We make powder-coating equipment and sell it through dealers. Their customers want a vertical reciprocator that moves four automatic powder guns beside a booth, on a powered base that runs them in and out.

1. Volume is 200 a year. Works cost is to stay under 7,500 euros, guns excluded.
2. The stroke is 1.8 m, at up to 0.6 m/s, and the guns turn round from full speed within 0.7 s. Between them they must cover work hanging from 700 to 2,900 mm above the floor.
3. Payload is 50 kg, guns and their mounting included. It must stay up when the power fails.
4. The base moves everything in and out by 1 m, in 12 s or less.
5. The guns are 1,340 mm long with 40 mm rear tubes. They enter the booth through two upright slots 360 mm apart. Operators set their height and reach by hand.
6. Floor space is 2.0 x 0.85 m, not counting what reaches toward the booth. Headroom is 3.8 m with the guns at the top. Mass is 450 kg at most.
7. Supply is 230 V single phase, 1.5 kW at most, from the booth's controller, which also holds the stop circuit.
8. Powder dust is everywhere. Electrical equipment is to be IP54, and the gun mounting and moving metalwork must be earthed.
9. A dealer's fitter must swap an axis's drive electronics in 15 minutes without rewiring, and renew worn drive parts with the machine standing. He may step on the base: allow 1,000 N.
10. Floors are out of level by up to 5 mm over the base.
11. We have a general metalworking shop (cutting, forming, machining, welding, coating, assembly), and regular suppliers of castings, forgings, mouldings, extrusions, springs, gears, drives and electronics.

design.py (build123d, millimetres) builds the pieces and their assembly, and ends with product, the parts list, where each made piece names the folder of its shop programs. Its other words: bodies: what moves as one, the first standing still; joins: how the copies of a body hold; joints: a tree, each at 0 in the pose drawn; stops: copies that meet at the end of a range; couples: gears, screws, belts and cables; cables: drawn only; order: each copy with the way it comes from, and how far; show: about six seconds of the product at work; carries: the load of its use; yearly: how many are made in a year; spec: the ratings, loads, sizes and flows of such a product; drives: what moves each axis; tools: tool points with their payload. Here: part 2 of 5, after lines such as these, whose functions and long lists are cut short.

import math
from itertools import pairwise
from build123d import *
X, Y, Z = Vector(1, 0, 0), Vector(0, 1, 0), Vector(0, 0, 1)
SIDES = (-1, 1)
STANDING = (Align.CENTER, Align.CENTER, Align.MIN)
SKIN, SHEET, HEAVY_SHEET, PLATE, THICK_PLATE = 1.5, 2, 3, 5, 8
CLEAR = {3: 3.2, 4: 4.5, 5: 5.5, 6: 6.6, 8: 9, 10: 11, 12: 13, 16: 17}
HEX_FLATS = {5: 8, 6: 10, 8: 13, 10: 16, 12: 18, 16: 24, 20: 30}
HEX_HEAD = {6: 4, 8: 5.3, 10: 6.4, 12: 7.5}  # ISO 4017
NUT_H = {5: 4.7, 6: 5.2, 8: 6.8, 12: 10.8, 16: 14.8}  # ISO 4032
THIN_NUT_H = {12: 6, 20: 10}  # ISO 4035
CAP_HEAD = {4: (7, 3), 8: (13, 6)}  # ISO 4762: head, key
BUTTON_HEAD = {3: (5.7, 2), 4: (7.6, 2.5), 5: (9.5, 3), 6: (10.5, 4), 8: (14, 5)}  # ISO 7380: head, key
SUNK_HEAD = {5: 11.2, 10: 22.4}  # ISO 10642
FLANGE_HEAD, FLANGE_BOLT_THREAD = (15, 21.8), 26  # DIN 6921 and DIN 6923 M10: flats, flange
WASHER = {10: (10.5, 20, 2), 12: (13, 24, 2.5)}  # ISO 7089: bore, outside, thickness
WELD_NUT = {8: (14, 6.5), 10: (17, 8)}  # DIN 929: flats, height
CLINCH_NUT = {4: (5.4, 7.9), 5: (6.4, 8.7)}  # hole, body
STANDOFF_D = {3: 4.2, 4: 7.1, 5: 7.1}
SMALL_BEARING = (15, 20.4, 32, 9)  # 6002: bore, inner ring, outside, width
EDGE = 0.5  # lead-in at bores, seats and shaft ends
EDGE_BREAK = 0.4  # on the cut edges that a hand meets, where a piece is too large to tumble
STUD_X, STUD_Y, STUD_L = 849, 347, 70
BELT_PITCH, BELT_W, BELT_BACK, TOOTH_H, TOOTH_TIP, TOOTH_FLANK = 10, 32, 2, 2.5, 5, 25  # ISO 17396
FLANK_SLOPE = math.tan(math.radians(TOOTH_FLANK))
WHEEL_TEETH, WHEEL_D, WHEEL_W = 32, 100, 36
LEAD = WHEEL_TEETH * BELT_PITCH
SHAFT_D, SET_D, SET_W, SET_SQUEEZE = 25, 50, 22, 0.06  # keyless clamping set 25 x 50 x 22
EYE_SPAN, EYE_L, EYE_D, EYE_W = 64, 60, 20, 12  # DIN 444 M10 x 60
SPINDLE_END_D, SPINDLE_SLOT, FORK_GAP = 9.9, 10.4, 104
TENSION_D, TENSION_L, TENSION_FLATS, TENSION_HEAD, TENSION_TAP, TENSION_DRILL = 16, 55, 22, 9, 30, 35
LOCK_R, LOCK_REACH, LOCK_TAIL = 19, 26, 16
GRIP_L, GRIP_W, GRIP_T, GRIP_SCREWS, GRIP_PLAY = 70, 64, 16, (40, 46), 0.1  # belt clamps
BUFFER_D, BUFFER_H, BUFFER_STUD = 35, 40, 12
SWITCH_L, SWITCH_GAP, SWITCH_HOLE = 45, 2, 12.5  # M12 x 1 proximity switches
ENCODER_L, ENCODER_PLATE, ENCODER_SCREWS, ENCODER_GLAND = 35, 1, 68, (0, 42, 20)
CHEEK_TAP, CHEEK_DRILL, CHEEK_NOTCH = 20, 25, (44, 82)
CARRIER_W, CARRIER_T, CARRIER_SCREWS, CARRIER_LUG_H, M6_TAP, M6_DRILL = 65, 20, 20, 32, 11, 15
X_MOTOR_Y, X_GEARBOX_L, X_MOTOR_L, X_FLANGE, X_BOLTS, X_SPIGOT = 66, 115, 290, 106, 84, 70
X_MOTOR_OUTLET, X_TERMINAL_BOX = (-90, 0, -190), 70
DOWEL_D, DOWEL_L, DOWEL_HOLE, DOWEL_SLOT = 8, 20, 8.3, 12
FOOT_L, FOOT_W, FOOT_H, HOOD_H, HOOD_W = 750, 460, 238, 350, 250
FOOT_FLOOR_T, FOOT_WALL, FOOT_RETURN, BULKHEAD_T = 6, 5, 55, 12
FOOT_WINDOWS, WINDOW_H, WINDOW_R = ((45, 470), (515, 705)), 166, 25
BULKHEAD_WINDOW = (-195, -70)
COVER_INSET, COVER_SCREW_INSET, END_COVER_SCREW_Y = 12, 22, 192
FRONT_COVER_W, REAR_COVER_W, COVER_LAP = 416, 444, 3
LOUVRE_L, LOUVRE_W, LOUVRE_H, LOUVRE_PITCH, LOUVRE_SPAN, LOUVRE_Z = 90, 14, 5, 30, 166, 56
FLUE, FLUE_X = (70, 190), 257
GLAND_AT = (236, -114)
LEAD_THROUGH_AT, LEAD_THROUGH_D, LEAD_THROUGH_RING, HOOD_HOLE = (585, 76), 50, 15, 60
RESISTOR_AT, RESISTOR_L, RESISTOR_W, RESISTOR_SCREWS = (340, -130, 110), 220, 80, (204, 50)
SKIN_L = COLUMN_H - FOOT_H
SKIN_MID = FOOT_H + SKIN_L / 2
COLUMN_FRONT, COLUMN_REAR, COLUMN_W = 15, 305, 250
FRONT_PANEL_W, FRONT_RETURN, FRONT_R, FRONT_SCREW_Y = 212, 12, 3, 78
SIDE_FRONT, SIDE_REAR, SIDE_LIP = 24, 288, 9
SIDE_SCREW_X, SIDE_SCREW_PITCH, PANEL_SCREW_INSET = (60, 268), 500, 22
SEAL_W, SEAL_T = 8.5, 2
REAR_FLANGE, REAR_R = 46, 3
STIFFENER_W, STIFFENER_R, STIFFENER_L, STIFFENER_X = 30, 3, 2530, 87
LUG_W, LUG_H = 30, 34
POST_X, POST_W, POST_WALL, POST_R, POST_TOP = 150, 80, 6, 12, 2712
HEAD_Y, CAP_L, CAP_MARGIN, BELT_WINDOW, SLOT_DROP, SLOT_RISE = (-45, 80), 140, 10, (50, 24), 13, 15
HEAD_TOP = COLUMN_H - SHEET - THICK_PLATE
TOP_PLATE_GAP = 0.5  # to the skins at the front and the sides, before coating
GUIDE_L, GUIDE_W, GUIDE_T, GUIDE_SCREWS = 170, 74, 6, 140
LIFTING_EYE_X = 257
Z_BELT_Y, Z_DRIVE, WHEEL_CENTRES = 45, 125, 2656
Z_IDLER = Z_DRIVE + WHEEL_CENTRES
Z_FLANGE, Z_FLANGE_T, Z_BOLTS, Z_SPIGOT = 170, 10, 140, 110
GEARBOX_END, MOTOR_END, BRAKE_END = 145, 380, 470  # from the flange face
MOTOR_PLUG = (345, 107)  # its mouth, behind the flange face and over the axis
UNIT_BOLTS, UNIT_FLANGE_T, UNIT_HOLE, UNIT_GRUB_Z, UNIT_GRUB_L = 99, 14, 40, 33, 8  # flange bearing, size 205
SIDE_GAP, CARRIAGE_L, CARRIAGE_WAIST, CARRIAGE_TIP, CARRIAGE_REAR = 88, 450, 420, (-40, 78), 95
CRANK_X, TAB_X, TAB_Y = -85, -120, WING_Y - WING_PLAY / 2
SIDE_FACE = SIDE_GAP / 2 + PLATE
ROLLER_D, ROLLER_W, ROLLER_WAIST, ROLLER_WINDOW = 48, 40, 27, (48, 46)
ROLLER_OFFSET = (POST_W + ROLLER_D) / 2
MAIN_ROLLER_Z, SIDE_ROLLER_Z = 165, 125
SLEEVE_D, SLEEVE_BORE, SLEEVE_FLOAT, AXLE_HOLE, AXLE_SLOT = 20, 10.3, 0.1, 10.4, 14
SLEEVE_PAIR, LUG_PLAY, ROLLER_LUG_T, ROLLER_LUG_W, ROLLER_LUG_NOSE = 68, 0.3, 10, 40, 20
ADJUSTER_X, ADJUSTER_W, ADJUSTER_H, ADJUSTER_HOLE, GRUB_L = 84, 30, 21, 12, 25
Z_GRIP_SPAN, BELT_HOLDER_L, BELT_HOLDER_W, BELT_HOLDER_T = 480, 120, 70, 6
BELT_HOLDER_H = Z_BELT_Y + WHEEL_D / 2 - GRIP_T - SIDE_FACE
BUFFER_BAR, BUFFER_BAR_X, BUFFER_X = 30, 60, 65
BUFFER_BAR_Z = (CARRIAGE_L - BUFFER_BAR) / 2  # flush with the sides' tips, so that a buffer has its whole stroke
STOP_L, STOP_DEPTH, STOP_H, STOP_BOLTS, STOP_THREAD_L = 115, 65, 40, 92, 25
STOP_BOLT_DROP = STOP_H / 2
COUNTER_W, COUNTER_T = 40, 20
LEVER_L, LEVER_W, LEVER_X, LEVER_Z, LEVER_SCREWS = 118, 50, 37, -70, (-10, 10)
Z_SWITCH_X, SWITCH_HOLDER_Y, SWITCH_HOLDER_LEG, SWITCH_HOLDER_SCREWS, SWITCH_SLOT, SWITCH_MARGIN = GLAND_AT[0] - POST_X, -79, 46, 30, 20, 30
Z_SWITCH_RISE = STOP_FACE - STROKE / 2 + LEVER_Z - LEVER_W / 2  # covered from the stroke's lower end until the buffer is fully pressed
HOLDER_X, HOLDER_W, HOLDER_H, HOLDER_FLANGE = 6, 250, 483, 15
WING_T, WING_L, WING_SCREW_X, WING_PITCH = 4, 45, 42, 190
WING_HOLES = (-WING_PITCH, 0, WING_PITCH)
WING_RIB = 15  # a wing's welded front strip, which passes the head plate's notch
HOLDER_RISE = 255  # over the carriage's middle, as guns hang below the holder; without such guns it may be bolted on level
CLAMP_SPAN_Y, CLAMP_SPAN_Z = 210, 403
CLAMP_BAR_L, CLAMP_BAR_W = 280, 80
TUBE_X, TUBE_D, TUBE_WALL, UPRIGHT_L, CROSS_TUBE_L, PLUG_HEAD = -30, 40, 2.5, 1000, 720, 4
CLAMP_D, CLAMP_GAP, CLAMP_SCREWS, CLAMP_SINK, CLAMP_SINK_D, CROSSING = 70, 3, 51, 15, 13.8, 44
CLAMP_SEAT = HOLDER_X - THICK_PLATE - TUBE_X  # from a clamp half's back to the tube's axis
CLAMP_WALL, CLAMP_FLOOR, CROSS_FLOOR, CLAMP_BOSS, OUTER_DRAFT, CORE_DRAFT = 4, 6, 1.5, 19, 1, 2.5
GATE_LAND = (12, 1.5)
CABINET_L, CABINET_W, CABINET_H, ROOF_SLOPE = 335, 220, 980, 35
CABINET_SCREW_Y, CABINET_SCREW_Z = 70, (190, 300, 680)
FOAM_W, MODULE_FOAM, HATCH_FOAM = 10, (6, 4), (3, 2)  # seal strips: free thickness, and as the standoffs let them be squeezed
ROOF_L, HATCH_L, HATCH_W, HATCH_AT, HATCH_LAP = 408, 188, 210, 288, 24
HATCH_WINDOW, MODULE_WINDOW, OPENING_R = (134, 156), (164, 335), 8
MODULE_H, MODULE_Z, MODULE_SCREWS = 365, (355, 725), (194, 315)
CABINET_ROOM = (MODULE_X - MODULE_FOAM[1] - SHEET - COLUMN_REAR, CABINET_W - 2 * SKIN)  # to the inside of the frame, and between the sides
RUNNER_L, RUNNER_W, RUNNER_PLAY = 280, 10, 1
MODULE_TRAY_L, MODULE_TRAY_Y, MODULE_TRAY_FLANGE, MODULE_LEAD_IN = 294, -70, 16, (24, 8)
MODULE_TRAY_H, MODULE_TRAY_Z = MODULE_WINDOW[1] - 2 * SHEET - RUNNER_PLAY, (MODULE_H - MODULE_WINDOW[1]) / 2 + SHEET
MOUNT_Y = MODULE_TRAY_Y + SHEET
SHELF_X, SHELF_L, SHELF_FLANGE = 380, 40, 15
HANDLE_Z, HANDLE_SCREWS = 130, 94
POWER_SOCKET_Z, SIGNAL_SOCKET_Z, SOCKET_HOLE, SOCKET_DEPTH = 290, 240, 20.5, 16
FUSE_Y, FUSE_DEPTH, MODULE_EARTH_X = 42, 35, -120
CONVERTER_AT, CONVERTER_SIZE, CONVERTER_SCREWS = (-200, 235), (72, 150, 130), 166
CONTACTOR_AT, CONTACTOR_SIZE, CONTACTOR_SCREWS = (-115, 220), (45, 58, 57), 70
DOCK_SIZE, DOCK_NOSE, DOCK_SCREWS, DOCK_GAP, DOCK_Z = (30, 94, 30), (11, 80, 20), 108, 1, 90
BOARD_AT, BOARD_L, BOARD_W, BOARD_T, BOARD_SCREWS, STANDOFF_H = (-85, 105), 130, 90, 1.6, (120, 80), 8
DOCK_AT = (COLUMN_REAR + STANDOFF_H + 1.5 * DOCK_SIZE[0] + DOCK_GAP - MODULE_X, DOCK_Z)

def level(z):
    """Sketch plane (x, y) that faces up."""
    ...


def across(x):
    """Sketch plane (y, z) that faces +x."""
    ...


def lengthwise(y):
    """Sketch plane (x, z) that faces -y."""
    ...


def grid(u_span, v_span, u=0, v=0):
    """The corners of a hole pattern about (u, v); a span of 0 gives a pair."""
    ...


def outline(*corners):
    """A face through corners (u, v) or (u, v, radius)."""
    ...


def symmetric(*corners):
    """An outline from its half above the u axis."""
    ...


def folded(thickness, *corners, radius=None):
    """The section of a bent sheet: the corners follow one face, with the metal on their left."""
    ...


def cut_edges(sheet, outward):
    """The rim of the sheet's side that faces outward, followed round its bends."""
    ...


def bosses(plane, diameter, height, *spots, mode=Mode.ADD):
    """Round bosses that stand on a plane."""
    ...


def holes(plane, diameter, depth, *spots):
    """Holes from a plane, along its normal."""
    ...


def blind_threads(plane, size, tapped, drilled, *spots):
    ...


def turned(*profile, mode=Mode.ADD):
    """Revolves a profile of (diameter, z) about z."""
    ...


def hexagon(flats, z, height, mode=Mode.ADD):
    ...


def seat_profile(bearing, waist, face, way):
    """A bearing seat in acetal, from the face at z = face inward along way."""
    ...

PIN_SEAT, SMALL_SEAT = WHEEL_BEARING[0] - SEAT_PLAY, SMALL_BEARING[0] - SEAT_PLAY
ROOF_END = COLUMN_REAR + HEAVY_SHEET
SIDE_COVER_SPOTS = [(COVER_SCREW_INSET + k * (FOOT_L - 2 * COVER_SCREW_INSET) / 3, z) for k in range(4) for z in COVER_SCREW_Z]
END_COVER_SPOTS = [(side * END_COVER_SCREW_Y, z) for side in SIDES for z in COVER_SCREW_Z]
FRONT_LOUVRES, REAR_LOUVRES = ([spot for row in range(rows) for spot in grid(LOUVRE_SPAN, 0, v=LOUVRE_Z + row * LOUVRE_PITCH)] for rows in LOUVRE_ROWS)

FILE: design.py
def make_foot_roof():
    """Its flue makes the column a chimney: air enters by the louvres, cools motor and resistor, and leaves by the holder's slots."""
    with BuildPart() as roof:
        with BuildSketch():
            add(symmetric((0, FOOT_W / 2, 2 * FOOT_WALL), (ROOF_END, FOOT_W / 2)))
            with Locations(*grid(0, WHEEL_D, POST_X, Z_BELT_Y)):
                RectangleRounded(*BELT_WINDOW, 5, mode=Mode.SUBTRACT)  # one strand rises inside the post, one beside it
            with Locations((FLUE_X, 0)):
                RectangleRounded(*FLUE, 15, mode=Mode.SUBTRACT)
        extrude(amount=THICK_PLATE)
        chamfer(cut_edges(roof, Z), EDGE_BREAK)
        holes(level(0), 12, THICK_PLATE, GLAND_AT)
    return roof.part


def bulkhead_blank():
    with BuildSketch() as blank:
        with Locations((0, FOOT_FLOOR_T)):
            Rectangle(FOOT_W - 2 * FOOT_WALL, FOOT_H - THICK_PLATE - FOOT_FLOOR_T, align=(Align.CENTER, Align.MIN))
        with Locations((sum(BULKHEAD_WINDOW) / 2, FOOT_H / 2)):
            RectangleRounded(BULKHEAD_WINDOW[1] - BULKHEAD_WINDOW[0], WINDOW_H, WINDOW_R, mode=Mode.SUBTRACT)
    return blank.sketch


def make_motor_bulkhead():
    """Its bore centres the gearbox and lets the drive wheel through."""
    with BuildPart() as bulkhead:
        extrude(bulkhead_blank(), amount=BULKHEAD_T)
        with Locations((Z_BELT_Y, Z_DRIVE, BULKHEAD_T)):
            CounterSinkHole(Z_SPIGOT / 2, Z_SPIGOT / 2 + EDGE, counter_sink_angle=90)
        holes(level(0), 8, BULKHEAD_T, *grid(Z_BOLTS, Z_BOLTS, Z_BELT_Y, Z_DRIVE))
    return bulkhead.part


def make_bearing_bulkhead():
    with BuildPart() as bulkhead:
        extrude(bulkhead_blank(), amount=BULKHEAD_T)
        holes(level(0), UNIT_HOLE, BULKHEAD_T, (Z_BELT_Y, Z_DRIVE))
        holes(level(0), 12, BULKHEAD_T, *grid(UNIT_BOLTS, 0, Z_BELT_Y, Z_DRIVE))
    return bulkhead.part


HOOD_INSIDE = [(-FOOT_W / 2 + HEAVY_SHEET, FOOT_H), (-HOOD_W / 2, HOOD_H - HEAVY_SHEET), (HOOD_W / 2, HOOD_H - HEAVY_SHEET), (FOOT_W / 2 - HEAVY_SHEET, FOOT_H)]


def make_motor_hood():
    with BuildPart() as hood:
        with BuildSketch(across(COLUMN_REAR)):
            add(folded(HEAVY_SHEET, *HOOD_INSIDE))
        extrude(amount=FOOT_L - COLUMN_REAR)
        chamfer(cut_edges(hood, Z), EDGE_BREAK)
        holes(level(HOOD_H - HEAVY_SHEET), HOOD_HOLE, HEAVY_SHEET, LEAD_THROUGH_AT)
    return hood.part


def make_hood_wall():
    with BuildPart() as wall:
        with BuildSketch() as gable:
            add(outline(*HOOD_INSIDE))
            fillet(gable.vertices().group_by(Axis.Y)[-1], HEAVY_SHEET)
        extrude(amount=HEAVY_SHEET)
    return wall.part


def make_side_cover():
    with BuildPart() as cover:
        with BuildSketch():
            with Locations((FOOT_L / 2, FOOT_H / 2)):
                RectangleRounded(FOOT_L - 2 * COVER_INSET, FOOT_H - 2 * COVER_INSET, 3)
        extrude(amount=SKIN)
        chamfer(cut_edges(cover, Z), EDGE_BREAK)
        holes(level(0), CLEAR[5], SKIN, *SIDE_COVER_SPOTS)
    return cover.part


FRONT_COVER_EDGE = [(FRONT_COVER_W / 2, COVER_LAP), (FRONT_COVER_W / 2, FOOT_H - COVER_LAP)]
REAR_COVER_EDGE = [(REAR_COVER_W / 2, COVER_LAP), (REAR_COVER_W / 2, HOOD_H - (REAR_COVER_W - HOOD_W) / 2 - 4), (HOOD_W / 2, HOOD_H - 1)]


def louvred_cover(edge, louvres):
    """A cover with two columns of louvres that open downward."""
    with BuildPart() as louvre:  # its ends slope as the punch forms them and aren't round
        with BuildSketch(Plane.YZ):
            add(outline((-LOUVRE_W / 2, 0), (LOUVRE_W / 2, 0), (-LOUVRE_W / 2, LOUVRE_H)))
        extrude(amount=LOUVRE_L / 2, both=True)
        with BuildSketch(Plane.XZ):
            Trapezoid(LOUVRE_L, LOUVRE_H, 45, align=(Align.CENTER, Align.MIN))
        extrude(amount=LOUVRE_W, both=True, mode=Mode.INTERSECT)
    with BuildPart() as cover:
        with BuildSketch():
            add(outline(*edge, *[(-u, v) for u, v in reversed(edge)]))
        extrude(amount=SKIN)
        chamfer(cut_edges(cover, Z), EDGE_BREAK)
        with Locations(*[(u, v, SKIN) for u, v in louvres]):
            add(louvre.part)
        with Locations(*louvres):
            add(louvre.part, mode=Mode.SUBTRACT)
        holes(level(0), CLEAR[5], SKIN, *END_COVER_SPOTS)
    return cover.part


def make_front_cover():
    return louvred_cover(FRONT_COVER_EDGE, FRONT_LOUVRES)


def make_rear_cover():
    return louvred_cover(REAR_COVER_EDGE, REAR_LOUVRES)


def make_resistor_holder():
    middle = RESISTOR_AT[2] - FOOT_FLOOR_T
    with BuildPart() as holder:
        with BuildSketch(Plane.YZ):
            add(folded(PLATE, (0, middle + RESISTOR_W / 2), (0, 0), (RESISTOR_W / 2, 0)))
        extrude(amount=RESISTOR_L / 2, both=True)
        holes(lengthwise(PLATE), 4, PLATE, *grid(*RESISTOR_SCREWS, v=middle))
    return holder.part


# ---------------------------------------------------------------- column

END_SCREW_Z = [side * (SKIN_L / 2 - PANEL_SCREW_INSET) for side in SIDES]
REAR_EDGE_SPOTS = [(SIDE_SCREW_X[1], z) for z in END_SCREW_Z + [k * SIDE_SCREW_PITCH for k in range(-2, 3)]]
SIDE_PANEL_SPOTS = REAR_EDGE_SPOTS + [(SIDE_SCREW_X[0], z) for z in END_SCREW_Z]
FRONT_PANEL_SPOTS = [(side * FRONT_SCREW_Y, z) for side in SIDES for z in END_SCREW_Z]
CABINET_SPOTS = [(side * CABINET_SCREW_Y, z) for side in SIDES for z in CABINET_SCREW_Z]


def make_guide_post():
    """Square tube whose four faces are the rollers' tracks."""
    with BuildPart() as post:
        with BuildSketch():
            RectangleRounded(POST_W, POST_W, POST_R)
            RectangleRounded(POST_W - 2 * POST_WALL, POST_W - 2 * POST_WALL, POST_R - POST_WALL, mode=Mode.SUBTRACT)
        extrude(amount=POST_TOP - FOOT_H)
    return post.part


def make_post_cap():
    """Open to one side for the belt and the idler."""
    near, far = HEAD_Y[0] - CAP_MARGIN, HEAD_Y[1] + CAP_MARGIN
    half = [(CAP_L / 2, near, 5), (CAP_L / 2, far, 5), (BELT_WINDOW[0] / 2, far, 5), (BELT_WINDOW[0] / 2, Z_BELT_Y - (WHEEL_D + BELT_WINDOW[1]) / 2, 5)]
    with BuildPart() as cap:
        with BuildSketch():
            add(outline(*half, *[(-x, y, r) for x, y, r in reversed(half)]))
        extrude(amount=THICK_PLATE)
    return cap.part


def make_head_cheek():
    """The idler's spindle enters its slot from the side, and is drawn up in it."""
    near, far = (y - Z_BELT_Y for y in HEAD_Y)
    low, high, half = POST_TOP + THICK_PLATE - Z_IDLER, HEAD_TOP - Z_IDLER, SPINDLE_SLOT / 2
    with BuildPart() as cheek:
        with BuildSketch():
            add(outline((near, low), (far, low), (far, -SLOT_DROP - half, 3), (-half, -SLOT_DROP - half, 4), (-half, SLOT_RISE, 4),
                        (half, SLOT_RISE, 4), (half, half - SLOT_DROP, 3), (far, half - SLOT_DROP, 3), (far, high), (near, high)))
        extrude(amount=THICK_PLATE)
    return cheek.part


def column_plan(gap=0):
    """The room inside the skins, less a gap at the front and the sides."""
    front, side, rear = FRONT_PANEL_W / 2 - SKIN - FRONT_R, COLUMN_W / 2 - SKIN - gap, COLUMN_W / 2 - SKIN - SHEET - gap
    slot_end, flange_start = COLUMN_FRONT + FRONT_RETURN + 1, COLUMN_REAR - REAR_FLANGE - 1
    return symmetric((COLUMN_REAR - SHEET, rear, 4), (flange_start, rear), (flange_start, side), (slot_end, side), (slot_end, front), (COLUMN_FRONT + SKIN + gap, front))


def make_head_plate():
    with BuildPart() as plate:
        extrude(column_plan(), amount=THICK_PLATE, dir=Z)
        holes(level(0), CLEAR[TENSION_D] + 3, THICK_PLATE, *grid(EYE_SPAN, 0, POST_X, Z_BELT_Y))
        holes(level(0), CLEAR[8], THICK_PLATE, *grid(EYE_SPAN, 0, POST_X, Z_BELT_Y - LOCK_REACH))
        holes(level(0), 8, THICK_PLATE, *grid(GUIDE_SCREWS, 0, POST_X, Z_BELT_Y))
        holes(level(0), CLEAR[16], THICK_PLATE, (LIFTING_EYE_X, 0))
    return plate.part


def make_top_plate():
    """Drops in between the coated skins and lies against the back of the rear one."""
    with BuildPart() as plate:
        extrude(column_plan(TOP_PLATE_GAP), amount=SHEET, dir=Z)
        holes(level(0), CLEAR[TENSION_D] + 3, SHEET, *grid(EYE_SPAN, 0, POST_X, Z_BELT_Y))
        holes(level(0), CLEAR[8], SHEET, *grid(EYE_SPAN, 0, POST_X, Z_BELT_Y - LOCK_REACH), *grid(GUIDE_SCREWS, 0, POST_X, Z_BELT_Y))
        holes(level(0), CLEAR[16], SHEET, (LIFTING_EYE_X, 0))
    return plate.part


def make_guide_plate():
    """Sets the idler over the drive wheel."""
    with BuildPart() as plate:
        with BuildSketch():
            RectangleRounded(GUIDE_L, GUIDE_W, 8)
        extrude(amount=GUIDE_T)
        holes(level(0), CLEAR[TENSION_D], GUIDE_T, *grid(EYE_SPAN, 0))
        holes(level(0), 6, GUIDE_T, *grid(EYE_SPAN, 0, v=-LOCK_REACH))
        holes(level(0), CLEAR[8], GUIDE_T, *grid(GUIDE_SCREWS, 0))
    return plate.part


def make_rear_skin():
    """A channel that ties the head to the foot."""
    half, edge = COLUMN_W / 2 - SKIN, COLUMN_REAR - REAR_FLANGE
    with BuildPart() as skin:
        with BuildSketch():
            add(folded(SHEET, (edge, -half), (COLUMN_REAR, -half), (COLUMN_REAR, half), (edge, half), radius=REAR_R))
        extrude(amount=SKIN_L / 2, both=True)
        chamfer(cut_edges(skin, X).group_by(Axis.Z)[-1], EDGE_BREAK)
        holes(lengthwise(half), CLINCH_NUT[5][0], COLUMN_W, *REAR_EDGE_SPOTS)
        holes(across(COLUMN_REAR - SHEET), CLINCH_NUT[5][0], SHEET, *[(y, HOOD_H + z - SKIN_MID) for y, z in CABINET_SPOTS])
    return skin.part


def make_front_panel():
    half, edge = FRONT_PANEL_W / 2, COLUMN_FRONT + FRONT_RETURN
    with BuildPart() as panel:
        with BuildSketch():
            add(folded(SKIN, (edge, half), (COLUMN_FRONT, half), (COLUMN_FRONT, -half), (edge, -half), radius=FRONT_R))
        extrude(amount=SKIN_L / 2 - 0.5, both=True)
        chamfer(cut_edges(panel, -X).filter_by(Plane.XY), EDGE_BREAK)
        holes(across(COLUMN_FRONT), CLEAR[5], SKIN, *FRONT_PANEL_SPOTS)
    return panel.part


def make_side_panel():
    """One piece for both sides, turned end for end."""
    half = COLUMN_W / 2
    with BuildPart() as panel:
        with BuildSketch():
            add(folded(SKIN, (SIDE_REAR, half), (SIDE_FRONT, half), (SIDE_FRONT, half - SIDE_LIP)))
        extrude(amount=SKIN_L / 2 - 0.5, both=True)
        chamfer(cut_edges(panel, Y), EDGE_BREAK)
        holes(lengthwise(half), CLEAR[5], SKIN, *SIDE_PANEL_SPOTS)
    return panel.part


def make_panel_stiffener():
    """Square tube, bonded inside the front panel and each side panel, whose edges along the slots can't be screwed."""
    with BuildPart() as tube:
        with BuildSketch():
            RectangleRounded(STIFFENER_W, STIFFENER_W, STIFFENER_R)
            RectangleRounded(STIFFENER_W - 2 * SKIN, STIFFENER_W - 2 * SKIN, STIFFENER_R - SKIN, mode=Mode.SUBTRACT)
        extrude(amount=STIFFENER_L / 2, both=True)
    return tube.part


SEAL_SECTION = [(0, 0), (0, -SEAL_W), (SEAL_T / 2, -SEAL_W), (SEAL_T, -SEAL_W / 2), (SEAL_T, 0)]
SEAL_L = SKIN_L - 2


def make_slot_seal():
    """Rubber lip that narrows the slot down to the holder's wing."""
    with BuildPart() as seal:
        extrude(outline(*SEAL_SECTION), amount=SEAL_L / 2, both=True)
    return seal.part


def make_panel_lug():
    with BuildPart() as lug:
        with Locations((0, LUG_H / 2 - PANEL_SCREW_INSET)):
            Box(LUG_W, LUG_H, PLATE, align=STANDING)
        holes(level(0), 5, PLATE)
    return lug.part


STOP_SPOTS = grid(STOP_BOLTS, 0, v=-STOP_BOLT_DROP)


def make_stop_plate():
    """Clamped to the post's rear face, so that it can be moved."""
    with BuildPart() as stop:
        with Locations(((POST_W + STOP_DEPTH) / 2, 0, -STOP_BOLT_DROP)):
            Box(STOP_DEPTH, STOP_L, STOP_H)
        holes(across(POST_W / 2), CLEAR[10], STOP_DEPTH - STOP_THREAD_L, *STOP_SPOTS)
        holes(across(POST_W / 2), 10, STOP_DEPTH, *STOP_SPOTS)
        blind_threads(Plane((POST_W / 2 + STOP_DEPTH, 0, -STOP_BOLT_DROP), Y, -X), 6, M6_TAP, M6_DRILL, *grid(SWITCH_HOLDER_SCREWS, 0))
        blind_threads(Plane((BUFFER_X, 0, 0), X, -Z), 8, CHEEK_TAP, CHEEK_DRILL)
    return stop.part


def make_counter_profile():
    with BuildPart() as bar:
        Box(COUNTER_T, STOP_L, COUNTER_W)
        holes(across(-COUNTER_T / 2), CLEAR[10], COUNTER_T, *grid(STOP_BOLTS, 0))
    return bar.part


def make_switch_holder():
    """Moves with the lower stop; the reference point is trimmed in its slot."""
    back, top = POST_W / 2 + STOP_DEPTH + HEAVY_SHEET, Z_SWITCH_RISE + SWITCH_MARGIN
    with BuildPart() as holder:
        with BuildSketch(level(-STOP_H)):
            add(folded(HEAVY_SHEET, (back - SWITCH_HOLDER_LEG, SWITCH_HOLDER_Y), (back, SWITCH_HOLDER_Y), (back, STOP_L / 2)))
        extrude(amount=STOP_H + top)
        with BuildSketch(across(back)):
            add(outline((STOP_L / 2, 0), (STOP_L / 2, top), (SWITCH_HOLDER_Y + SWITCH_HOLDER_LEG, top)))
        extrude(amount=-HEAVY_SHEET, mode=Mode.SUBTRACT)
        with BuildSketch(lengthwise(SWITCH_HOLDER_Y + HEAVY_SHEET)):
            with Locations((Z_SWITCH_X, Z_SWITCH_RISE)):
                SlotCenterToCenter(SWITCH_SLOT, SWITCH_HOLE, rotation=90)
        extrude(amount=HEAVY_SHEET, mode=Mode.SUBTRACT)
        holes(across(back - HEAVY_SHEET), CLEAR[10], HEAVY_SHEET, *STOP_SPOTS)  # room for the bolts' tips
        holes(across(back - HEAVY_SHEET), CLEAR[6], HEAVY_SHEET, *grid(SWITCH_HOLDER_SCREWS, 0, v=-STOP_BOLT_DROP))
    return holder.part


# ---------------------------------------------------------------- carriage

def make_carriage_side():
    """Lies along the post, and is cranked out at the front to meet the holder's wing."""
    inner, crank_end = SIDE_GAP / 2, CRANK_X + 3 * PLATE
    with BuildPart() as side:
        with BuildSketch():
            add(folded(PLATE, (TAB_X, TAB_Y - PLATE), (CRANK_X, TAB_Y - PLATE), (CRANK_X, inner), (CARRIAGE_REAR, inner)))
        extrude(amount=CARRIAGE_L / 2, both=True)
        with BuildSketch(lengthwise(TAB_Y)):
            add(symmetric((TAB_X, CARRIAGE_WAIST / 2), (crank_end, CARRIAGE_WAIST / 2, 5), (CARRIAGE_TIP[0], CARRIAGE_L / 2, 10),
                          (CARRIAGE_TIP[1], CARRIAGE_L / 2, 10), (CARRIAGE_REAR, CARRIAGE_WAIST / 2, 10)))
            with Locations(*grid(0, 2 * SIDE_ROLLER_Z)):
                RectangleRounded(*ROLLER_WINDOW, 3, mode=Mode.SUBTRACT)
            with Locations(*grid(0, 2 * MAIN_ROLLER_Z, ROLLER_OFFSET)):
                SlotOverall(AXLE_SLOT, AXLE_HOLE, mode=Mode.SUBTRACT)  # the rear rollers are set in these slots
        extrude(amount=TAB_Y, mode=Mode.INTERSECT)
        holes(lengthwise(SIDE_FACE), AXLE_HOLE, PLATE, *grid(0, 2 * MAIN_ROLLER_Z, -ROLLER_OFFSET))
        holes(lengthwise(SIDE_FACE), CLEAR[8], PLATE, *grid(0, 2 * BUFFER_BAR_Z, BUFFER_BAR_X))
        holes(lengthwise(SIDE_FACE), 5, PLATE, *[(x, -LEVER_Z) for x in LEVER_SCREWS])
        holes(lengthwise(TAB_Y), CLEAR[8], PLATE, *[(WING_SCREW_X - POST_X, z) for z in WING_HOLES])
    return side.part


def roller_lug_blank():
    return symmetric((ROLLER_LUG_NOSE, ROLLER_LUG_W / 2, 10), (SIDE_FACE - ROLLER_OFFSET, ROLLER_LUG_W / 2))


def make_fixed_lug():
    with BuildPart() as lug:
        extrude(roller_lug_blank(), amount=ROLLER_LUG_T / 2, both=True)
        Hole(AXLE_HOLE / 2)
    return lug.part


def make_adjustable_lug():
    """A grub screw pushes the axle bolt along its slot, toward the post."""
    with BuildPart() as lug:
        with BuildSketch():
            add(roller_lug_blank())
            SlotOverall(AXLE_SLOT, AXLE_HOLE, mode=Mode.SUBTRACT)
        extrude(amount=ROLLER_LUG_T / 2, both=True)
        holes(across(0), 5, ROLLER_LUG_NOSE)
    return lug.part


def make_adjuster_tab():
    with BuildPart() as tab:
        extrude(symmetric((ADJUSTER_HOLE, ADJUSTER_W / 2), (ADJUSTER_HOLE - ADJUSTER_H, ADJUSTER_W / 2, 5)), amount=THICK_PLATE, dir=Z)
        holes(level(0), 5, THICK_PLATE)
    return tab.part


def make_belt_holder():
    """Channel; its outer end is mitred to pass the stop's bolts."""
    inner, outer = GRIP_L / 2 - BELT_HOLDER_L, GRIP_L / 2
    with BuildPart() as holder:
        with BuildSketch(Plane.XZ):
            add(outline((inner, 0), (outer, 0), (outer - BELT_HOLDER_H, BELT_HOLDER_H), (inner, BELT_HOLDER_H)))
        extrude(amount=BELT_HOLDER_W / 2, both=True)
        with Locations((0, 0, BELT_HOLDER_T)):
            Box(2 * BELT_HOLDER_L, BELT_HOLDER_W - 2 * BELT_HOLDER_T, BELT_HOLDER_H, align=STANDING, mode=Mode.SUBTRACT)
        holes(level(0), 6, BELT_HOLDER_T, *grid(*GRIP_SCREWS))
    return holder.part


def make_buffer_bar():
    with BuildPart() as bar:
        Box(BUFFER_BAR, SIDE_GAP, BUFFER_BAR)
        for side in SIDES:
            blind_threads(Plane((0, side * SIDE_GAP / 2, 0), X, Y * -side), 8, CHEEK_TAP, CHEEK_DRILL)
    return bar.part


ROLLER_TREAD = [(ROLLER_D - 2, -ROLLER_W / 2), (ROLLER_D, 1 - ROLLER_W / 2), (ROLLER_D, ROLLER_W / 2 - 1), (ROLLER_D - 2, ROLLER_W / 2)]


def make_roller():
    with BuildPart() as roller:
        turned(*ROLLER_TREAD, *seat_profile(SMALL_BEARING, ROLLER_WAIST, ROLLER_W / 2, -1), *seat_profile(SMALL_BEARING, ROLLER_WAIST, -ROLLER_W / 2, 1)[::-1])
    return roller.part


def sleeve_profile(gap):
    """Two sleeves meet inside a roller, so that the bolt doesn't load its bearings."""
    shoulder = ROLLER_W / 2 + SLEEVE_FLOAT
    return [(SMALL_SEAT - 2 * EDGE, 0), (SMALL_SEAT, EDGE), (SMALL_SEAT, shoulder), (SLEEVE_D, shoulder), (SLEEVE_D, gap / 2 - EDGE), (SLEEVE_D - 2 * EDGE, gap / 2)]


def make_long_sleeve():
    with BuildPart() as sleeve:
        turned((SLEEVE_BORE, 0), *sleeve_profile(SIDE_GAP), (SLEEVE_BORE, SIDE_GAP / 2))
    return sleeve.part


def make_short_sleeve():
    with BuildPart() as sleeve:
        turned((SLEEVE_BORE, 0), *sleeve_profile(SLEEVE_PAIR), (SLEEVE_BORE, SLEEVE_PAIR / 2))
    return sleeve.part


def make_switch_lever():
    with BuildPart() as lever:
        with BuildSketch():
            with Locations((LEVER_X, 0)):
                RectangleRounded(LEVER_L, LEVER_W, 3)
        extrude(amount=PLATE)
        with Locations(*[(x, 0, PLATE) for x in LEVER_SCREWS]):
            CounterSinkHole(CLEAR[5] / 2, SUNK_HEAD[5] / 2, counter_sink_angle=90)
    return lever.part


# ---------------------------------------------------------------- gun holder

def make_holder_plate():
    half = HOLDER_W / 2
    with BuildPart() as plate:
        with BuildSketch():
            add(folded(HEAVY_SHEET, (HOLDER_FLANGE, half), (0, half), (0, -half), (HOLDER_FLANGE, -half)))
        extrude(amount=HOLDER_H / 2, both=True)
        chamfer(cut_edges(plate, -X), EDGE_BREAK)
        holes(across(0), CLEAR[10], HEAVY_SHEET, *grid(CLAMP_SPAN_Y - CLAMP_SCREWS, CLAMP_SPAN_Z))  # room for the screws' tips
    return plate.part


def make_holder_wing():
    """Reaches through the slot between the front panel and a side panel, and steps down to the carriage inside the column."""
    half, drop, screw_x = CARRIAGE_WAIST / 2, HOLDER_RISE - WING_PITCH, WING_SCREW_X - HOLDER_X - HEAVY_SHEET
    with BuildPart() as wing:
        with BuildSketch():
            add(outline((0, -half), (WING_RIB, -half, 5), (WING_RIB, -half - drop, 10), (WING_L, -half - drop, 10),
                        (WING_L, half - drop, 10), (WING_RIB, half - drop, 10), (WING_RIB, half, 5), (0, half)))
        extrude(amount=WING_T)
        holes(level(0), CLEAR[8], WING_T, *[(screw_x, z - HOLDER_RISE) for z in WING_HOLES[1:]])  # holder raised
        holes(level(0), CLEAR[8], WING_T, *[(screw_x, z) for z in WING_HOLES[:2]])  # holder level
    return wing.part


def make_clamp_bar():
    with BuildPart() as bar:
        with BuildSketch():
            RectangleRounded(CLAMP_BAR_L, CLAMP_BAR_W, 25)
        extrude(amount=THICK_PLATE)
        for side in SIDES:
            holes(level(0), 8, THICK_PLATE, *grid(CLAMP_SCREWS, 0, side * CLAMP_SPAN_Y / 2))
    return bar.part


CLAMP_SPOTS = grid(0, CLAMP_SCREWS)
BACK_TO_BACK = Rot(180, 0, 90)


def saddle(seat, floor):
    """A die-cast cup with a rib and two bosses, hollowed for a tube along x at z = seat."""
    height = seat - CLAMP_GAP / 2
    with BuildPart() as cup:
        with BuildSketch():
            Circle(CLAMP_D / 2)
        extrude(amount=height, taper=OUTER_DRAFT)
        with BuildSketch(level(height)) as pockets:
            Circle(CLAMP_D / 2 - CLAMP_WALL)
            Rectangle(CLAMP_WALL - 1, CLAMP_D, mode=Mode.SUBTRACT)
            with Locations(*CLAMP_SPOTS):
                Circle(CLAMP_BOSS / 2, mode=Mode.SUBTRACT)
            fillet(pockets.vertices(), 3)
        extrude(amount=floor - height, taper=CORE_DRAFT, mode=Mode.SUBTRACT)
        fillet(cup.edges().filter_by_position(Axis.Z, floor - 0.01, floor + 0.01), 1.5)
        Box(CLAMP_D / 2, *GATE_LAND, align=(Align.MIN, Align.CENTER, Align.MIN))  # the gate is trimmed here
        with Locations((0, 0, seat)):
            Cylinder(TUBE_D / 2, 2 * CLAMP_D, rotation=(0, 90, 180), mode=Mode.SUBTRACT)
    return cup.part


def cored_holes(diameter, z, depth):
    """A clamp's two screw holes, widening from z with the draft of their pins."""
    for spot in CLAMP_SPOTS:
        with Locations(Pos(*spot, z) * Rot(0 if depth > 0 else 180, 0, 0)):
            Cone(diameter / 2, diameter / 2 + abs(depth) * math.tan(math.radians(CORE_DRAFT)), abs(depth), align=STANDING, mode=Mode.SUBTRACT)


def make_clamp_half():
    """Its two screws are tightened to 6 N m."""
    with BuildPart() as half:
        add(saddle(CLAMP_SEAT, CLAMP_FLOOR))
        cored_holes(CLAMP_SINK_D, CLAMP_SINK, -CLAMP_SINK)
        fillet(half.edges().filter_by(GeomType.CIRCLE).filter_by(lambda edge: math.isclose(edge.radius, CLAMP_SINK_D / 2)), 0.6)
        cored_holes(8.5, CLAMP_SINK, CLAMP_SEAT - CLAMP_SINK)
    return half.part


def make_cross_clamp():
    """Two saddles back to back, at right angles."""
    cup = saddle(CROSSING / 2, CROSS_FLOOR)
    with BuildPart() as clamp:
        with Locations(Pos(), BACK_TO_BACK):
            add(cup)
        holes(level(-CROSSING / 2), 8, CROSSING, *CLAMP_SPOTS, *grid(CLAMP_SCREWS, 0))
    return clamp.part


def make_upright_tube():
    with BuildPart() as tube:
        Cylinder(TUBE_D / 2, UPRIGHT_L)
        Hole(TUBE_D / 2 - TUBE_WALL)
    return tube.part

def make_cross_tube():
    with BuildPart() as tube:
        Cylinder(TUBE_D / 2, CROSS_TUBE_L)
        Hole(TUBE_D / 2 - TUBE_WALL)
    return tube.part


# ---------------------------------------------------------------- cabinet

MODULE_SPOTS = grid(*MODULE_SCREWS, v=MODULE_H / 2) + grid(MODULE_SCREWS[0], 0, v=MODULE_H / 2)
HATCH_SPOTS = grid(HATCH_L - HATCH_LAP, HATCH_W - HATCH_LAP, HATCH_AT)
TRAY_SPOTS = grid(0, CONVERTER_SCREWS, *CONVERTER_AT) + grid(0, DOCK_SCREWS, *DOCK_AT)
CONTACTOR_SPOTS = grid(0, CONTACTOR_SCREWS, *CONTACTOR_AT)
DOCK_SPOTS = [spot for base in reversed(MODULE_Z) for spot in grid(0, DOCK_SCREWS, MOUNT_Y + DOCK_SIZE[2] / 2, base - HOOD_H + DOCK_Z)]
ROOF_FALL = math.tan(math.radians(ROOF_SLOPE))


def right_cabinet_blank():
    """With half of the front wall."""
    half = CABINET_W / 2
    with BuildPart() as side:
        with BuildSketch():
            add(folded(SKIN, (CABINET_L, half), (0, half), (0, 0)))
        extrude(amount=CABINET_H - 2 * SKIN * ROOF_FALL)  # the slope starts behind the bend
        with BuildSketch(lengthwise(half)):
            add(outline((0, CABINET_H), (CABINET_L, CABINET_H - CABINET_L * ROOF_FALL), (CABINET_L, CABINET_H)))
        extrude(amount=half, mode=Mode.SUBTRACT)
        holes(across(0), CLEAR[5], SKIN, *[(CABINET_SCREW_Y, z) for z in CABINET_SCREW_Z])
    return side.part


def left_cabinet_blank():
    """Its half of the front wall carries the docking sockets."""
    with BuildPart() as side:
        mirror(right_cabinet_blank(), about=Plane.XZ)
        holes(across(0), STANDOFF_D[4], SKIN, *DOCK_SPOTS)
    return side.part


def cabinet_side(blank):
    """Its rear edge stands free beside the modules, and is broken; the others are welded."""
    with BuildPart() as side:
        add(blank)
        chamfer(side.edges().filter_by(Axis.Z).group_by(Axis.X)[-1], EDGE_BREAK)
    return side.part


def make_right_cabinet_side():
    return cabinet_side(right_cabinet_blank())


def make_left_cabinet_side():
    return cabinet_side(left_cabinet_blank())


def make_cabinet_floor():
    with BuildPart() as floor:
        extrude(symmetric((CABINET_ROOM[0], CABINET_ROOM[1] / 2), (SKIN, CABINET_ROOM[1] / 2, SHEET)), amount=SHEET, dir=Z)
        holes(level(0), LEAD_THROUGH_D, SHEET, (LEAD_THROUGH_AT[0] - COLUMN_REAR, LEAD_THROUGH_AT[1]))
    return floor.part


def make_cabinet_frame():
    """The rear wall, with a window for each module."""
    with BuildPart() as frame:
        with BuildSketch():
            Rectangle(CABINET_ROOM[1], CABINET_H - (CABINET_ROOM[0] + SHEET) * ROOF_FALL, align=(Align.CENTER, Align.MIN))
            with Locations(*[(0, base - HOOD_H + MODULE_H / 2) for base in MODULE_Z]):
                RectangleRounded(*MODULE_WINDOW, OPENING_R, mode=Mode.SUBTRACT)
        extrude(amount=SHEET)
        holes(level(0), STANDOFF_D[5], SHEET, *[(y, base - HOOD_H + z) for base in MODULE_Z for y, z in MODULE_SPOTS])
    return frame.part


def make_cabinet_roof():
    with BuildPart() as roof:
        with BuildSketch():
            Rectangle(ROOF_L, CABINET_W, align=(Align.MIN, Align.CENTER))
            with Locations((HATCH_AT, 0)):
                RectangleRounded(*HATCH_WINDOW, OPENING_R, mode=Mode.SUBTRACT)
        extrude(amount=SHEET)
        chamfer(cut_edges(roof, Z), EDGE_BREAK)
        holes(level(0), STANDOFF_D[5], SHEET, *HATCH_SPOTS)
    return roof.part


def make_roof_hatch():
    with BuildPart() as hatch:
        with BuildSketch():
            with Locations((HATCH_AT, 0)):
                RectangleRounded(HATCH_L, HATCH_W, 3)
        extrude(amount=HEAVY_SHEET)
        holes(level(0), CLEAR[5], HEAVY_SHEET, *HATCH_SPOTS)
    return hatch.part


def make_module_shelf():
    """Ties the cabinet's sides, and carries the far end of a runner."""
    half = CABINET_ROOM[1] / 2
    with BuildPart() as shelf:
        with BuildSketch(Plane.YZ):
            add(folded(SKIN, (half, -SHELF_FLANGE), (half, 0), (-half, 0), (-half, -SHELF_FLANGE)))
        extrude(amount=SHELF_L / 2, both=True)
    return shelf.part


def make_module_runner():
    """Channel that guides the upper or lower edge of a module's tray, from the window to the dock."""
    with BuildPart() as runner:
        Box(RUNNER_L, RUNNER_W, RUNNER_W, align=STANDING)
        with Locations((0, 0, SHEET)):
            Box(RUNNER_L, RUNNER_W - 2 * SHEET, RUNNER_W, align=STANDING, mode=Mode.SUBTRACT)
    return runner.part


def make_module_panel():
    with BuildPart() as panel:
        with BuildSketch(across(0)):
            RectangleRounded(CABINET_ROOM[1] - 3, MODULE_H, 3, align=(Align.CENTER, Align.MIN))
        extrude(amount=HEAVY_SHEET)
        chamfer(cut_edges(panel, X), EDGE_BREAK)
        holes(across(0), CLEAR[5], HEAVY_SHEET, *MODULE_SPOTS, *grid(HANDLE_SCREWS, 0, v=HANDLE_Z))
        holes(across(0), SOCKET_HOLE, HEAVY_SHEET, (0, POWER_SOCKET_Z), (0, SIGNAL_SOCKET_Z))
        holes(across(0), SWITCH_HOLE, HEAVY_SHEET, (FUSE_Y, POWER_SOCKET_Z))
    return panel.part


def make_module_tray():
    """Its far corners are cut back to lead it into the runners."""
    run, rise = MODULE_LEAD_IN
    with BuildPart() as tray:
        with BuildSketch(level(MODULE_TRAY_Z)):
            add(folded(SHEET, (-MODULE_TRAY_L, MODULE_TRAY_Y), (0, MODULE_TRAY_Y), (0, MODULE_TRAY_Y + MODULE_TRAY_FLANGE)))
        extrude(amount=MODULE_TRAY_H)
        with BuildSketch(lengthwise(MOUNT_Y)):
            with Locations(*grid(0, MODULE_TRAY_H, -MODULE_TRAY_L, MODULE_TRAY_Z + MODULE_TRAY_H / 2)):
                add(outline((run, 0), (0, rise), (-run, 0), (0, -rise)))
        extrude(amount=SHEET, mode=Mode.SUBTRACT)
        holes(lengthwise(MOUNT_Y), CLINCH_NUT[4][0], SHEET, *TRAY_SPOTS, *CONTACTOR_SPOTS)
        holes(lengthwise(MOUNT_Y), STANDOFF_D[3], SHEET, *grid(*BOARD_SCREWS, *BOARD_AT))
    return tray.part


def make_interface_board():
    """Feeds encoder and home switch, passes the controller's commands on, and switches brake and contactor."""
    with BuildPart() as board:
        Box(BOARD_L, BOARD_W, BOARD_T, align=STANDING)
        holes(level(0), CLEAR[3], BOARD_T, *grid(*BOARD_SCREWS))
    return board.part


# ---------------------------------------------------------------- standard parts

def shank(size, length):
    tip = min(0.6, 0.12 * size)
    turned((0, -length), (size - 2 * tip, -length), (size, tip - length), (size, 0), (0, 0))


def make_button_screw(size, length):
    head, key = BUTTON_HEAD[size]
    height = 0.55 * size
    with BuildPart() as screw:
        shank(size, length)
        turned((0, 0), (head, 0), (head, 0.15 * height), (0.8 * head, 0.65 * height), (0.45 * head, height), (0, height))
        hexagon(key, height, -0.6 * height, Mode.SUBTRACT)
    return screw.part


def make_cap_screw(size, length):
    head, key = CAP_HEAD[size]
    with BuildPart() as screw:
        shank(size, length)
        bosses(level(0), head, size)
        hexagon(key, size, -0.55 * size, Mode.SUBTRACT)
    return screw.part


def make_hex_bolt(size, length):
    with BuildPart() as bolt:
        shank(size, length)
        hexagon(HEX_FLATS[size], 0, HEX_HEAD[size])
    return bolt.part


def make_sunk_screw(size, length):
    with BuildPart() as screw:
        shank(size, length)
        turned((0, 0), (SUNK_HEAD[size], 0), (0, -SUNK_HEAD[size] / 2))
        hexagon(0.6 * size, 0, -0.4 * size, Mode.SUBTRACT)
    return screw.part


def make_grub_screw(size, length):
    with BuildPart() as screw:
        shank(size, length)
        hexagon(size / 2, 0, -3, Mode.SUBTRACT)
    return screw.part


def make_levelling_stud():
    with BuildPart() as stud:
        shank(12, STUD_L)
    return stud.part


def make_nut(size, thin=False):
    height = (THIN_NUT_H if thin else NUT_H)[size]
    with BuildPart() as nut:
        hexagon(HEX_FLATS[size], 0, height)
        holes(level(0), size, height)
    return nut.part


def make_lock_nut():
    """ISO 7040 M12."""
    with BuildPart() as nut:
        hexagon(HEX_FLATS[12], 0, NUT_H[12])
        turned((0, NUT_H[12]), (16.9, NUT_H[12]), (14.4, 14.4), (0, 14.4))
        holes(level(0), 12, 14.4)
    return nut.part


def flanged_hexagon(height):
    flats, flange = FLANGE_HEAD
    hexagon(flats, 0, height)
    turned((0, 0), (flange, 0), (flange, 1.5), (flats - 1, 3), (0, 3))


def make_flange_nut():
    """DIN 6923 M10."""
    with BuildPart() as nut:
        flanged_hexagon(10)
        holes(level(0), 10, 10)
    return nut.part


def make_flange_bolt(length):
    """DIN 6921 M10; its flange spans a roller's setting slot."""
    with BuildPart() as bolt:
        shank(10, length)
        flanged_hexagon(9.2)
    return bolt.part


def make_weld_nut(size):
    flats, height = WELD_NUT[size]
    with BuildPart() as nut:
        hexagon(flats, 0, height)
        holes(level(0), size, height)
    return nut.part


def make_washer(size):
    bore, outside, thickness = WASHER[size]
    with BuildPart() as washer:
        bosses(level(0), outside, thickness)
        holes(level(0), bore, thickness)
    return washer.part


def make_dowel():
    """ISO 2338 m6."""
    with BuildPart() as dowel:
        bosses(level(0), DOWEL_D, DOWEL_L)
        chamfer(dowel.edges().filter_by(GeomType.CIRCLE), DOWEL_D / 10)
    return dowel.part


def make_clinch_nut(size):
    hole, body = CLINCH_NUT[size]
    with BuildPart() as nut:
        turned((size, -0.9), (hole, -0.9), (hole, 0), (body, 0), (body, 2), (size, 2))
    return nut.part


def make_standoff(size, length):
    with BuildPart() as standoff:
        bosses(level(0), STANDOFF_D[size], length)
        holes(level(0), size, length)
    return standoff.part


def make_gasket(window, foam):
    """Seal strip round a window, at its free thickness."""
    with BuildPart() as gasket:
        with BuildSketch():
            RectangleRounded(window[0] + 2 * FOAM_W, window[1] + 2 * FOAM_W, OPENING_R + FOAM_W)
            RectangleRounded(*window, OPENING_R, mode=Mode.SUBTRACT)
        extrude(amount=foam[0])
    return gasket.part


def make_inner_ring(bearing):
    bore, rim, _, width = bearing
    with BuildPart() as ring:
        bosses(level(0), rim, width)
        holes(level(0), bore, width)
    return ring.part


def make_outer_ring(bearing):
    """With its balls and seals."""
    _, rim, outside, width = bearing
    seal = (rim + outside) / 2
    with BuildPart() as ring:
        turned((rim + 0.1, 0.3), (seal, 0.3), (seal, 0), (outside, 0), (outside, width), (seal, width), (seal, width - 0.3), (rim + 0.1, width - 0.3))
    return ring.part


def make_circlip(clip, way):
    """way: 1 on a shaft, -1 in a bore."""
    seat, _, thickness, width = clip
    radii = sorted((seat / 2, seat / 2 + way * width))
    lugs = grid(2.6 * width, 0, v=-math.sqrt((seat / 2 + way * 0.9 * width) ** 2 - (1.3 * width) ** 2))
    with BuildPart() as ring:
        with BuildSketch():
            Circle(radii[1])
            Circle(radii[0], mode=Mode.SUBTRACT)
            with Locations(*lugs):
                Circle(0.75 * width)
                Circle(0.38 * width, mode=Mode.SUBTRACT)
            Rectangle(1.4 * width, seat, align=(Align.CENTER, Align.MAX), mode=Mode.SUBTRACT)
        extrude(amount=thickness)
    return ring.part


def make_eye_bolt():
    """The eye's axis is z, and the shank points along x."""
    with BuildPart() as bolt:
        Cylinder(EYE_D / 2, EYE_W)
        bosses(across(0), 10, EYE_L)
        Hole(5)
    return bolt.part


def make_lifting_eye():
    """DIN 580 M16."""
    with BuildPart() as eye:
        shank(16, 27)
        turned((0, 0), (35, 0), (35, 5.4), (8, 12), (0, 12))
        with Locations(Pos(0, 0, 31.6) * Rot(90, 0, 0)):
            Torus(24.5, 7)
    return eye.part


def make_buffer_stud():
    with BuildPart() as stud:
        shank(8, BUFFER_STUD)
        bosses(level(0), BUFFER_D, SHEET)
    return stud.part


def make_buffer():
    with BuildPart() as buffer:
        bosses(level(SHEET), BUFFER_D, BUFFER_H - SHEET)
        chamfer(buffer.edges().sort_by(Axis.Z)[-1], 2)
    return buffer.part


def make_tube_plug():
    """As fitted, with its three ribs squeezed to the tube's bore."""
    bore = TUBE_D - 2 * TUBE_WALL
    ribs = [(bore + over, z + rise) for z in (-13, -9, -5) for over, rise in ((-3, 0), (0.06, 0.6), (0.06, 1.2), (-3, 1.2))]
    with BuildPart() as plug:
        turned((0, 0), (bore - 6, 0), (bore - 6, -13), *ribs, (bore - 3, 0), (TUBE_D, 0), (TUBE_D, PLUG_HEAD - 1.5), (TUBE_D - 3, PLUG_HEAD), (0, PLUG_HEAD))
    return plug.part


def make_clamping_set():
    """As tightened: its tapers press one ring onto the shaft and the other into the hub."""
    with BuildPart() as locking:
        Cylinder((SET_D + SET_SQUEEZE) / 2, SET_W)
        Hole((SHAFT_D - SET_SQUEEZE) / 2)
        with Locations((0, 0, SET_W / 2)), PolarLocations((SET_D + SHAFT_D) / 4, 8):
            Cylinder(4.25, 5, align=STANDING)  # heads of its screws
    return locking.part


def make_belt(centres):
    """Round the drive wheel at the origin and the idler at x = centres."""
    radius, wrap = WHEEL_D / 2, LEAD / 2
    root = TOOTH_TIP / 2 + TOOTH_H * FLANK_SLOPE

    def spot(run, along, depth):
        straight = min(max(run - wrap, 0), centres)
        return X * straight + Vector(-along, radius - depth).rotate(Axis.Z, 180 * (run - straight) / wrap)

    tooth = ((-root, 0), (-TOOTH_TIP / 2, TOOTH_H), (TOOTH_TIP / 2, TOOTH_H), (root, 0))
    toothed = [spot(run, along, depth) for run in range(BELT_PITCH, LEAD + centres - 4, BELT_PITCH) for along, depth in tooth]
    with BuildPart() as belt:
        with BuildSketch(mode=Mode.PRIVATE) as back:
            with Locations((centres / 2, 0)):
                SlotCenterToCenter(centres, WHEEL_D + 2 * BELT_BACK)
        inside = Wire.make_polygon([Vector(-2, radius), *toothed, Vector(centres + 2, radius)])
        extrude(level(-BELT_W / 2) * Face(back.wire(), [inside]), amount=BELT_W, dir=Z)
    return belt.part


def make_bearing_housing():
    """Size 205, with the insert's outer ring."""
    with BuildPart() as housing:
        with BuildSketch():
            add(outline((86, 0, 15.5), (0, 38, 34), (-86, 0, 15.5), (0, -38, 34)))
        extrude(amount=UNIT_FLANGE_T)
        bosses(level(0), 63, 27)
        holes(level(0), 33.8, 27)
        holes(level(0), 52, 7)
        holes(level(0), 16, UNIT_FLANGE_T, *grid(UNIT_BOLTS, 0))
    return housing.part


def make_bearing_collar():
    """The insert's long inner ring, with the collar whose grub screw locks it on the shaft."""
    with BuildPart() as ring:
        turned((SHAFT_D, 1.7), (33.7, 1.7), (33.7, UNIT_GRUB_Z - 5), (38, UNIT_GRUB_Z - 5), (38, UNIT_GRUB_Z + 5), (SHAFT_D, UNIT_GRUB_Z + 5))
        holes(across(0), 6, 19, (0, UNIT_GRUB_Z))
    return ring.part


# ---------------------------------------------------------------- bought drives and electrics

ENCODER_SPOTS = grid(ENCODER_SCREWS, 0)


def make_lift_gearbox():
    """In-line helical box; the flange face is x = 0."""
    with BuildPart() as box:
        with BuildSketch(across(0)):
            RectangleRounded(Z_FLANGE, Z_FLANGE, 15)
        extrude(amount=Z_FLANGE_T)
        with BuildSketch(across(Z_FLANGE_T)):
            RectangleRounded(118, 165, 14)
        extrude(amount=100)
        bosses(across(-4), Z_SPIGOT - 0.05, GEARBOX_END + 4)
        chamfer(box.edges().sort_by(Axis.X)[0], EDGE)
        bosses(across(GEARBOX_END - 12), 160, 12)
        holes(across(-4), SHAFT_D + 0.1, 84)
        holes(across(19.9), 40.2, 20.2)  # room of the output gear
        holes(across(0), CLEAR[8], Z_FLANGE_T, *grid(Z_BOLTS, Z_BOLTS))
    return box.part


def make_lift_shaft():
    with BuildPart() as shaft:
        bosses(across(-131), SHAFT_D, 208)
        bosses(across(20), 40, 20)
        chamfer(shaft.edges().sort_by(Axis.X)[0], 1)
    return shaft.part


def make_lift_motor():
    """Frame 80, with terminal box and ten-pole plug."""
    with BuildPart() as motor:
        with BuildSketch(across(GEARBOX_END)):
            Circle(68)
            with PolarLocations(72, 20):
                Rectangle(14, 4)
        extrude(amount=MOTOR_END - GEARBOX_END)
        for start in (GEARBOX_END, MOTOR_END - 20):
            bosses(across(start), 160, 20)
        with Locations((MOTOR_PLUG[0] - 90, 0, 60)):
            Box(100, 96, 70, align=STANDING)
        with Locations((MOTOR_PLUG[0] - 20, 0, MOTOR_PLUG[1])):
            Box(40, 74, 36)
    return motor.part


def make_lift_brake():
    """Under the fan cowl, with its hand release."""
    with BuildPart() as brake:
        with BuildSketch(across(MOTOR_END)):
            RegularPolygon(81, 8, major_radius=False, rotation=22.5)
        extrude(amount=BRAKE_END - MOTOR_END)
        chamfer(brake.edges().group_by(Axis.X)[-1], 12)
        bosses(level(70), 8, 60, (BRAKE_END - 30, 0))
        bosses(level(125), 18, 25, (BRAKE_END - 30, 0))
        holes(across(BRAKE_END - 7), 3, 7, *ENCODER_SPOTS)
    return brake.part


def make_encoder():
    """Sits on the motor shaft's tail; the two ears of its torque plate are screwed to the cowl."""
    with BuildPart() as encoder:
        with BuildSketch():
            SlotCenterToCenter(ENCODER_SCREWS, 8)
        extrude(amount=ENCODER_PLATE)
        bosses(level(0), 58, ENCODER_L)
        chamfer(encoder.edges().sort_by(Axis.Z)[-1], 2)
        bosses(lengthwise(ENCODER_GLAND[1]), 14, 22, (0, ENCODER_GLAND[2]))
        holes(level(0), CLEAR[3], ENCODER_PLATE, *ENCODER_SPOTS)
    return encoder.part


def make_travel_gearbox():
    """Planetary box; the flange face is z = 0."""
    with BuildPart() as box:
        with BuildSketch():
            RectangleRounded(X_FLANGE, X_FLANGE, 10)
        extrude(amount=-15)
        turned((0, 4), (X_SPIGOT - 2, 4), (X_SPIGOT, 3), (X_SPIGOT, -10), (90, -10), (90, -X_GEARBOX_L), (0, -X_GEARBOX_L))
        holes(level(-50), SHAFT_D + 0.1, 54)
        holes(level(-35.1), 40.2, 15.2)  # room of the planet carrier
        holes(level(-15), 8, 15, *grid(X_BOLTS, X_BOLTS))
    return box.part


def make_travel_motor():
    """Frame 56, with terminal box and fan cowl."""
    cowl = 55 - X_MOTOR_L
    with BuildPart() as motor:
        with BuildSketch(level(cowl)):
            Circle(47)
            with PolarLocations(50, 16):
                Rectangle(9, 3)
        extrude(amount=-X_GEARBOX_L - cowl)
        bosses(level(-X_GEARBOX_L - 14), 110, 14)
        turned((0, cowl), (110, cowl), (110, 10 - X_MOTOR_L), (96, -X_MOTOR_L), (0, -X_MOTOR_L))
        with Locations((X_MOTOR_OUTLET[0] + 25, 0, X_MOTOR_OUTLET[2])):
            Box(50, X_TERMINAL_BOX, X_TERMINAL_BOX)
        holes(level(-X_MOTOR_L), 3, 7, *grid(0, ENCODER_SCREWS))
    return motor.part
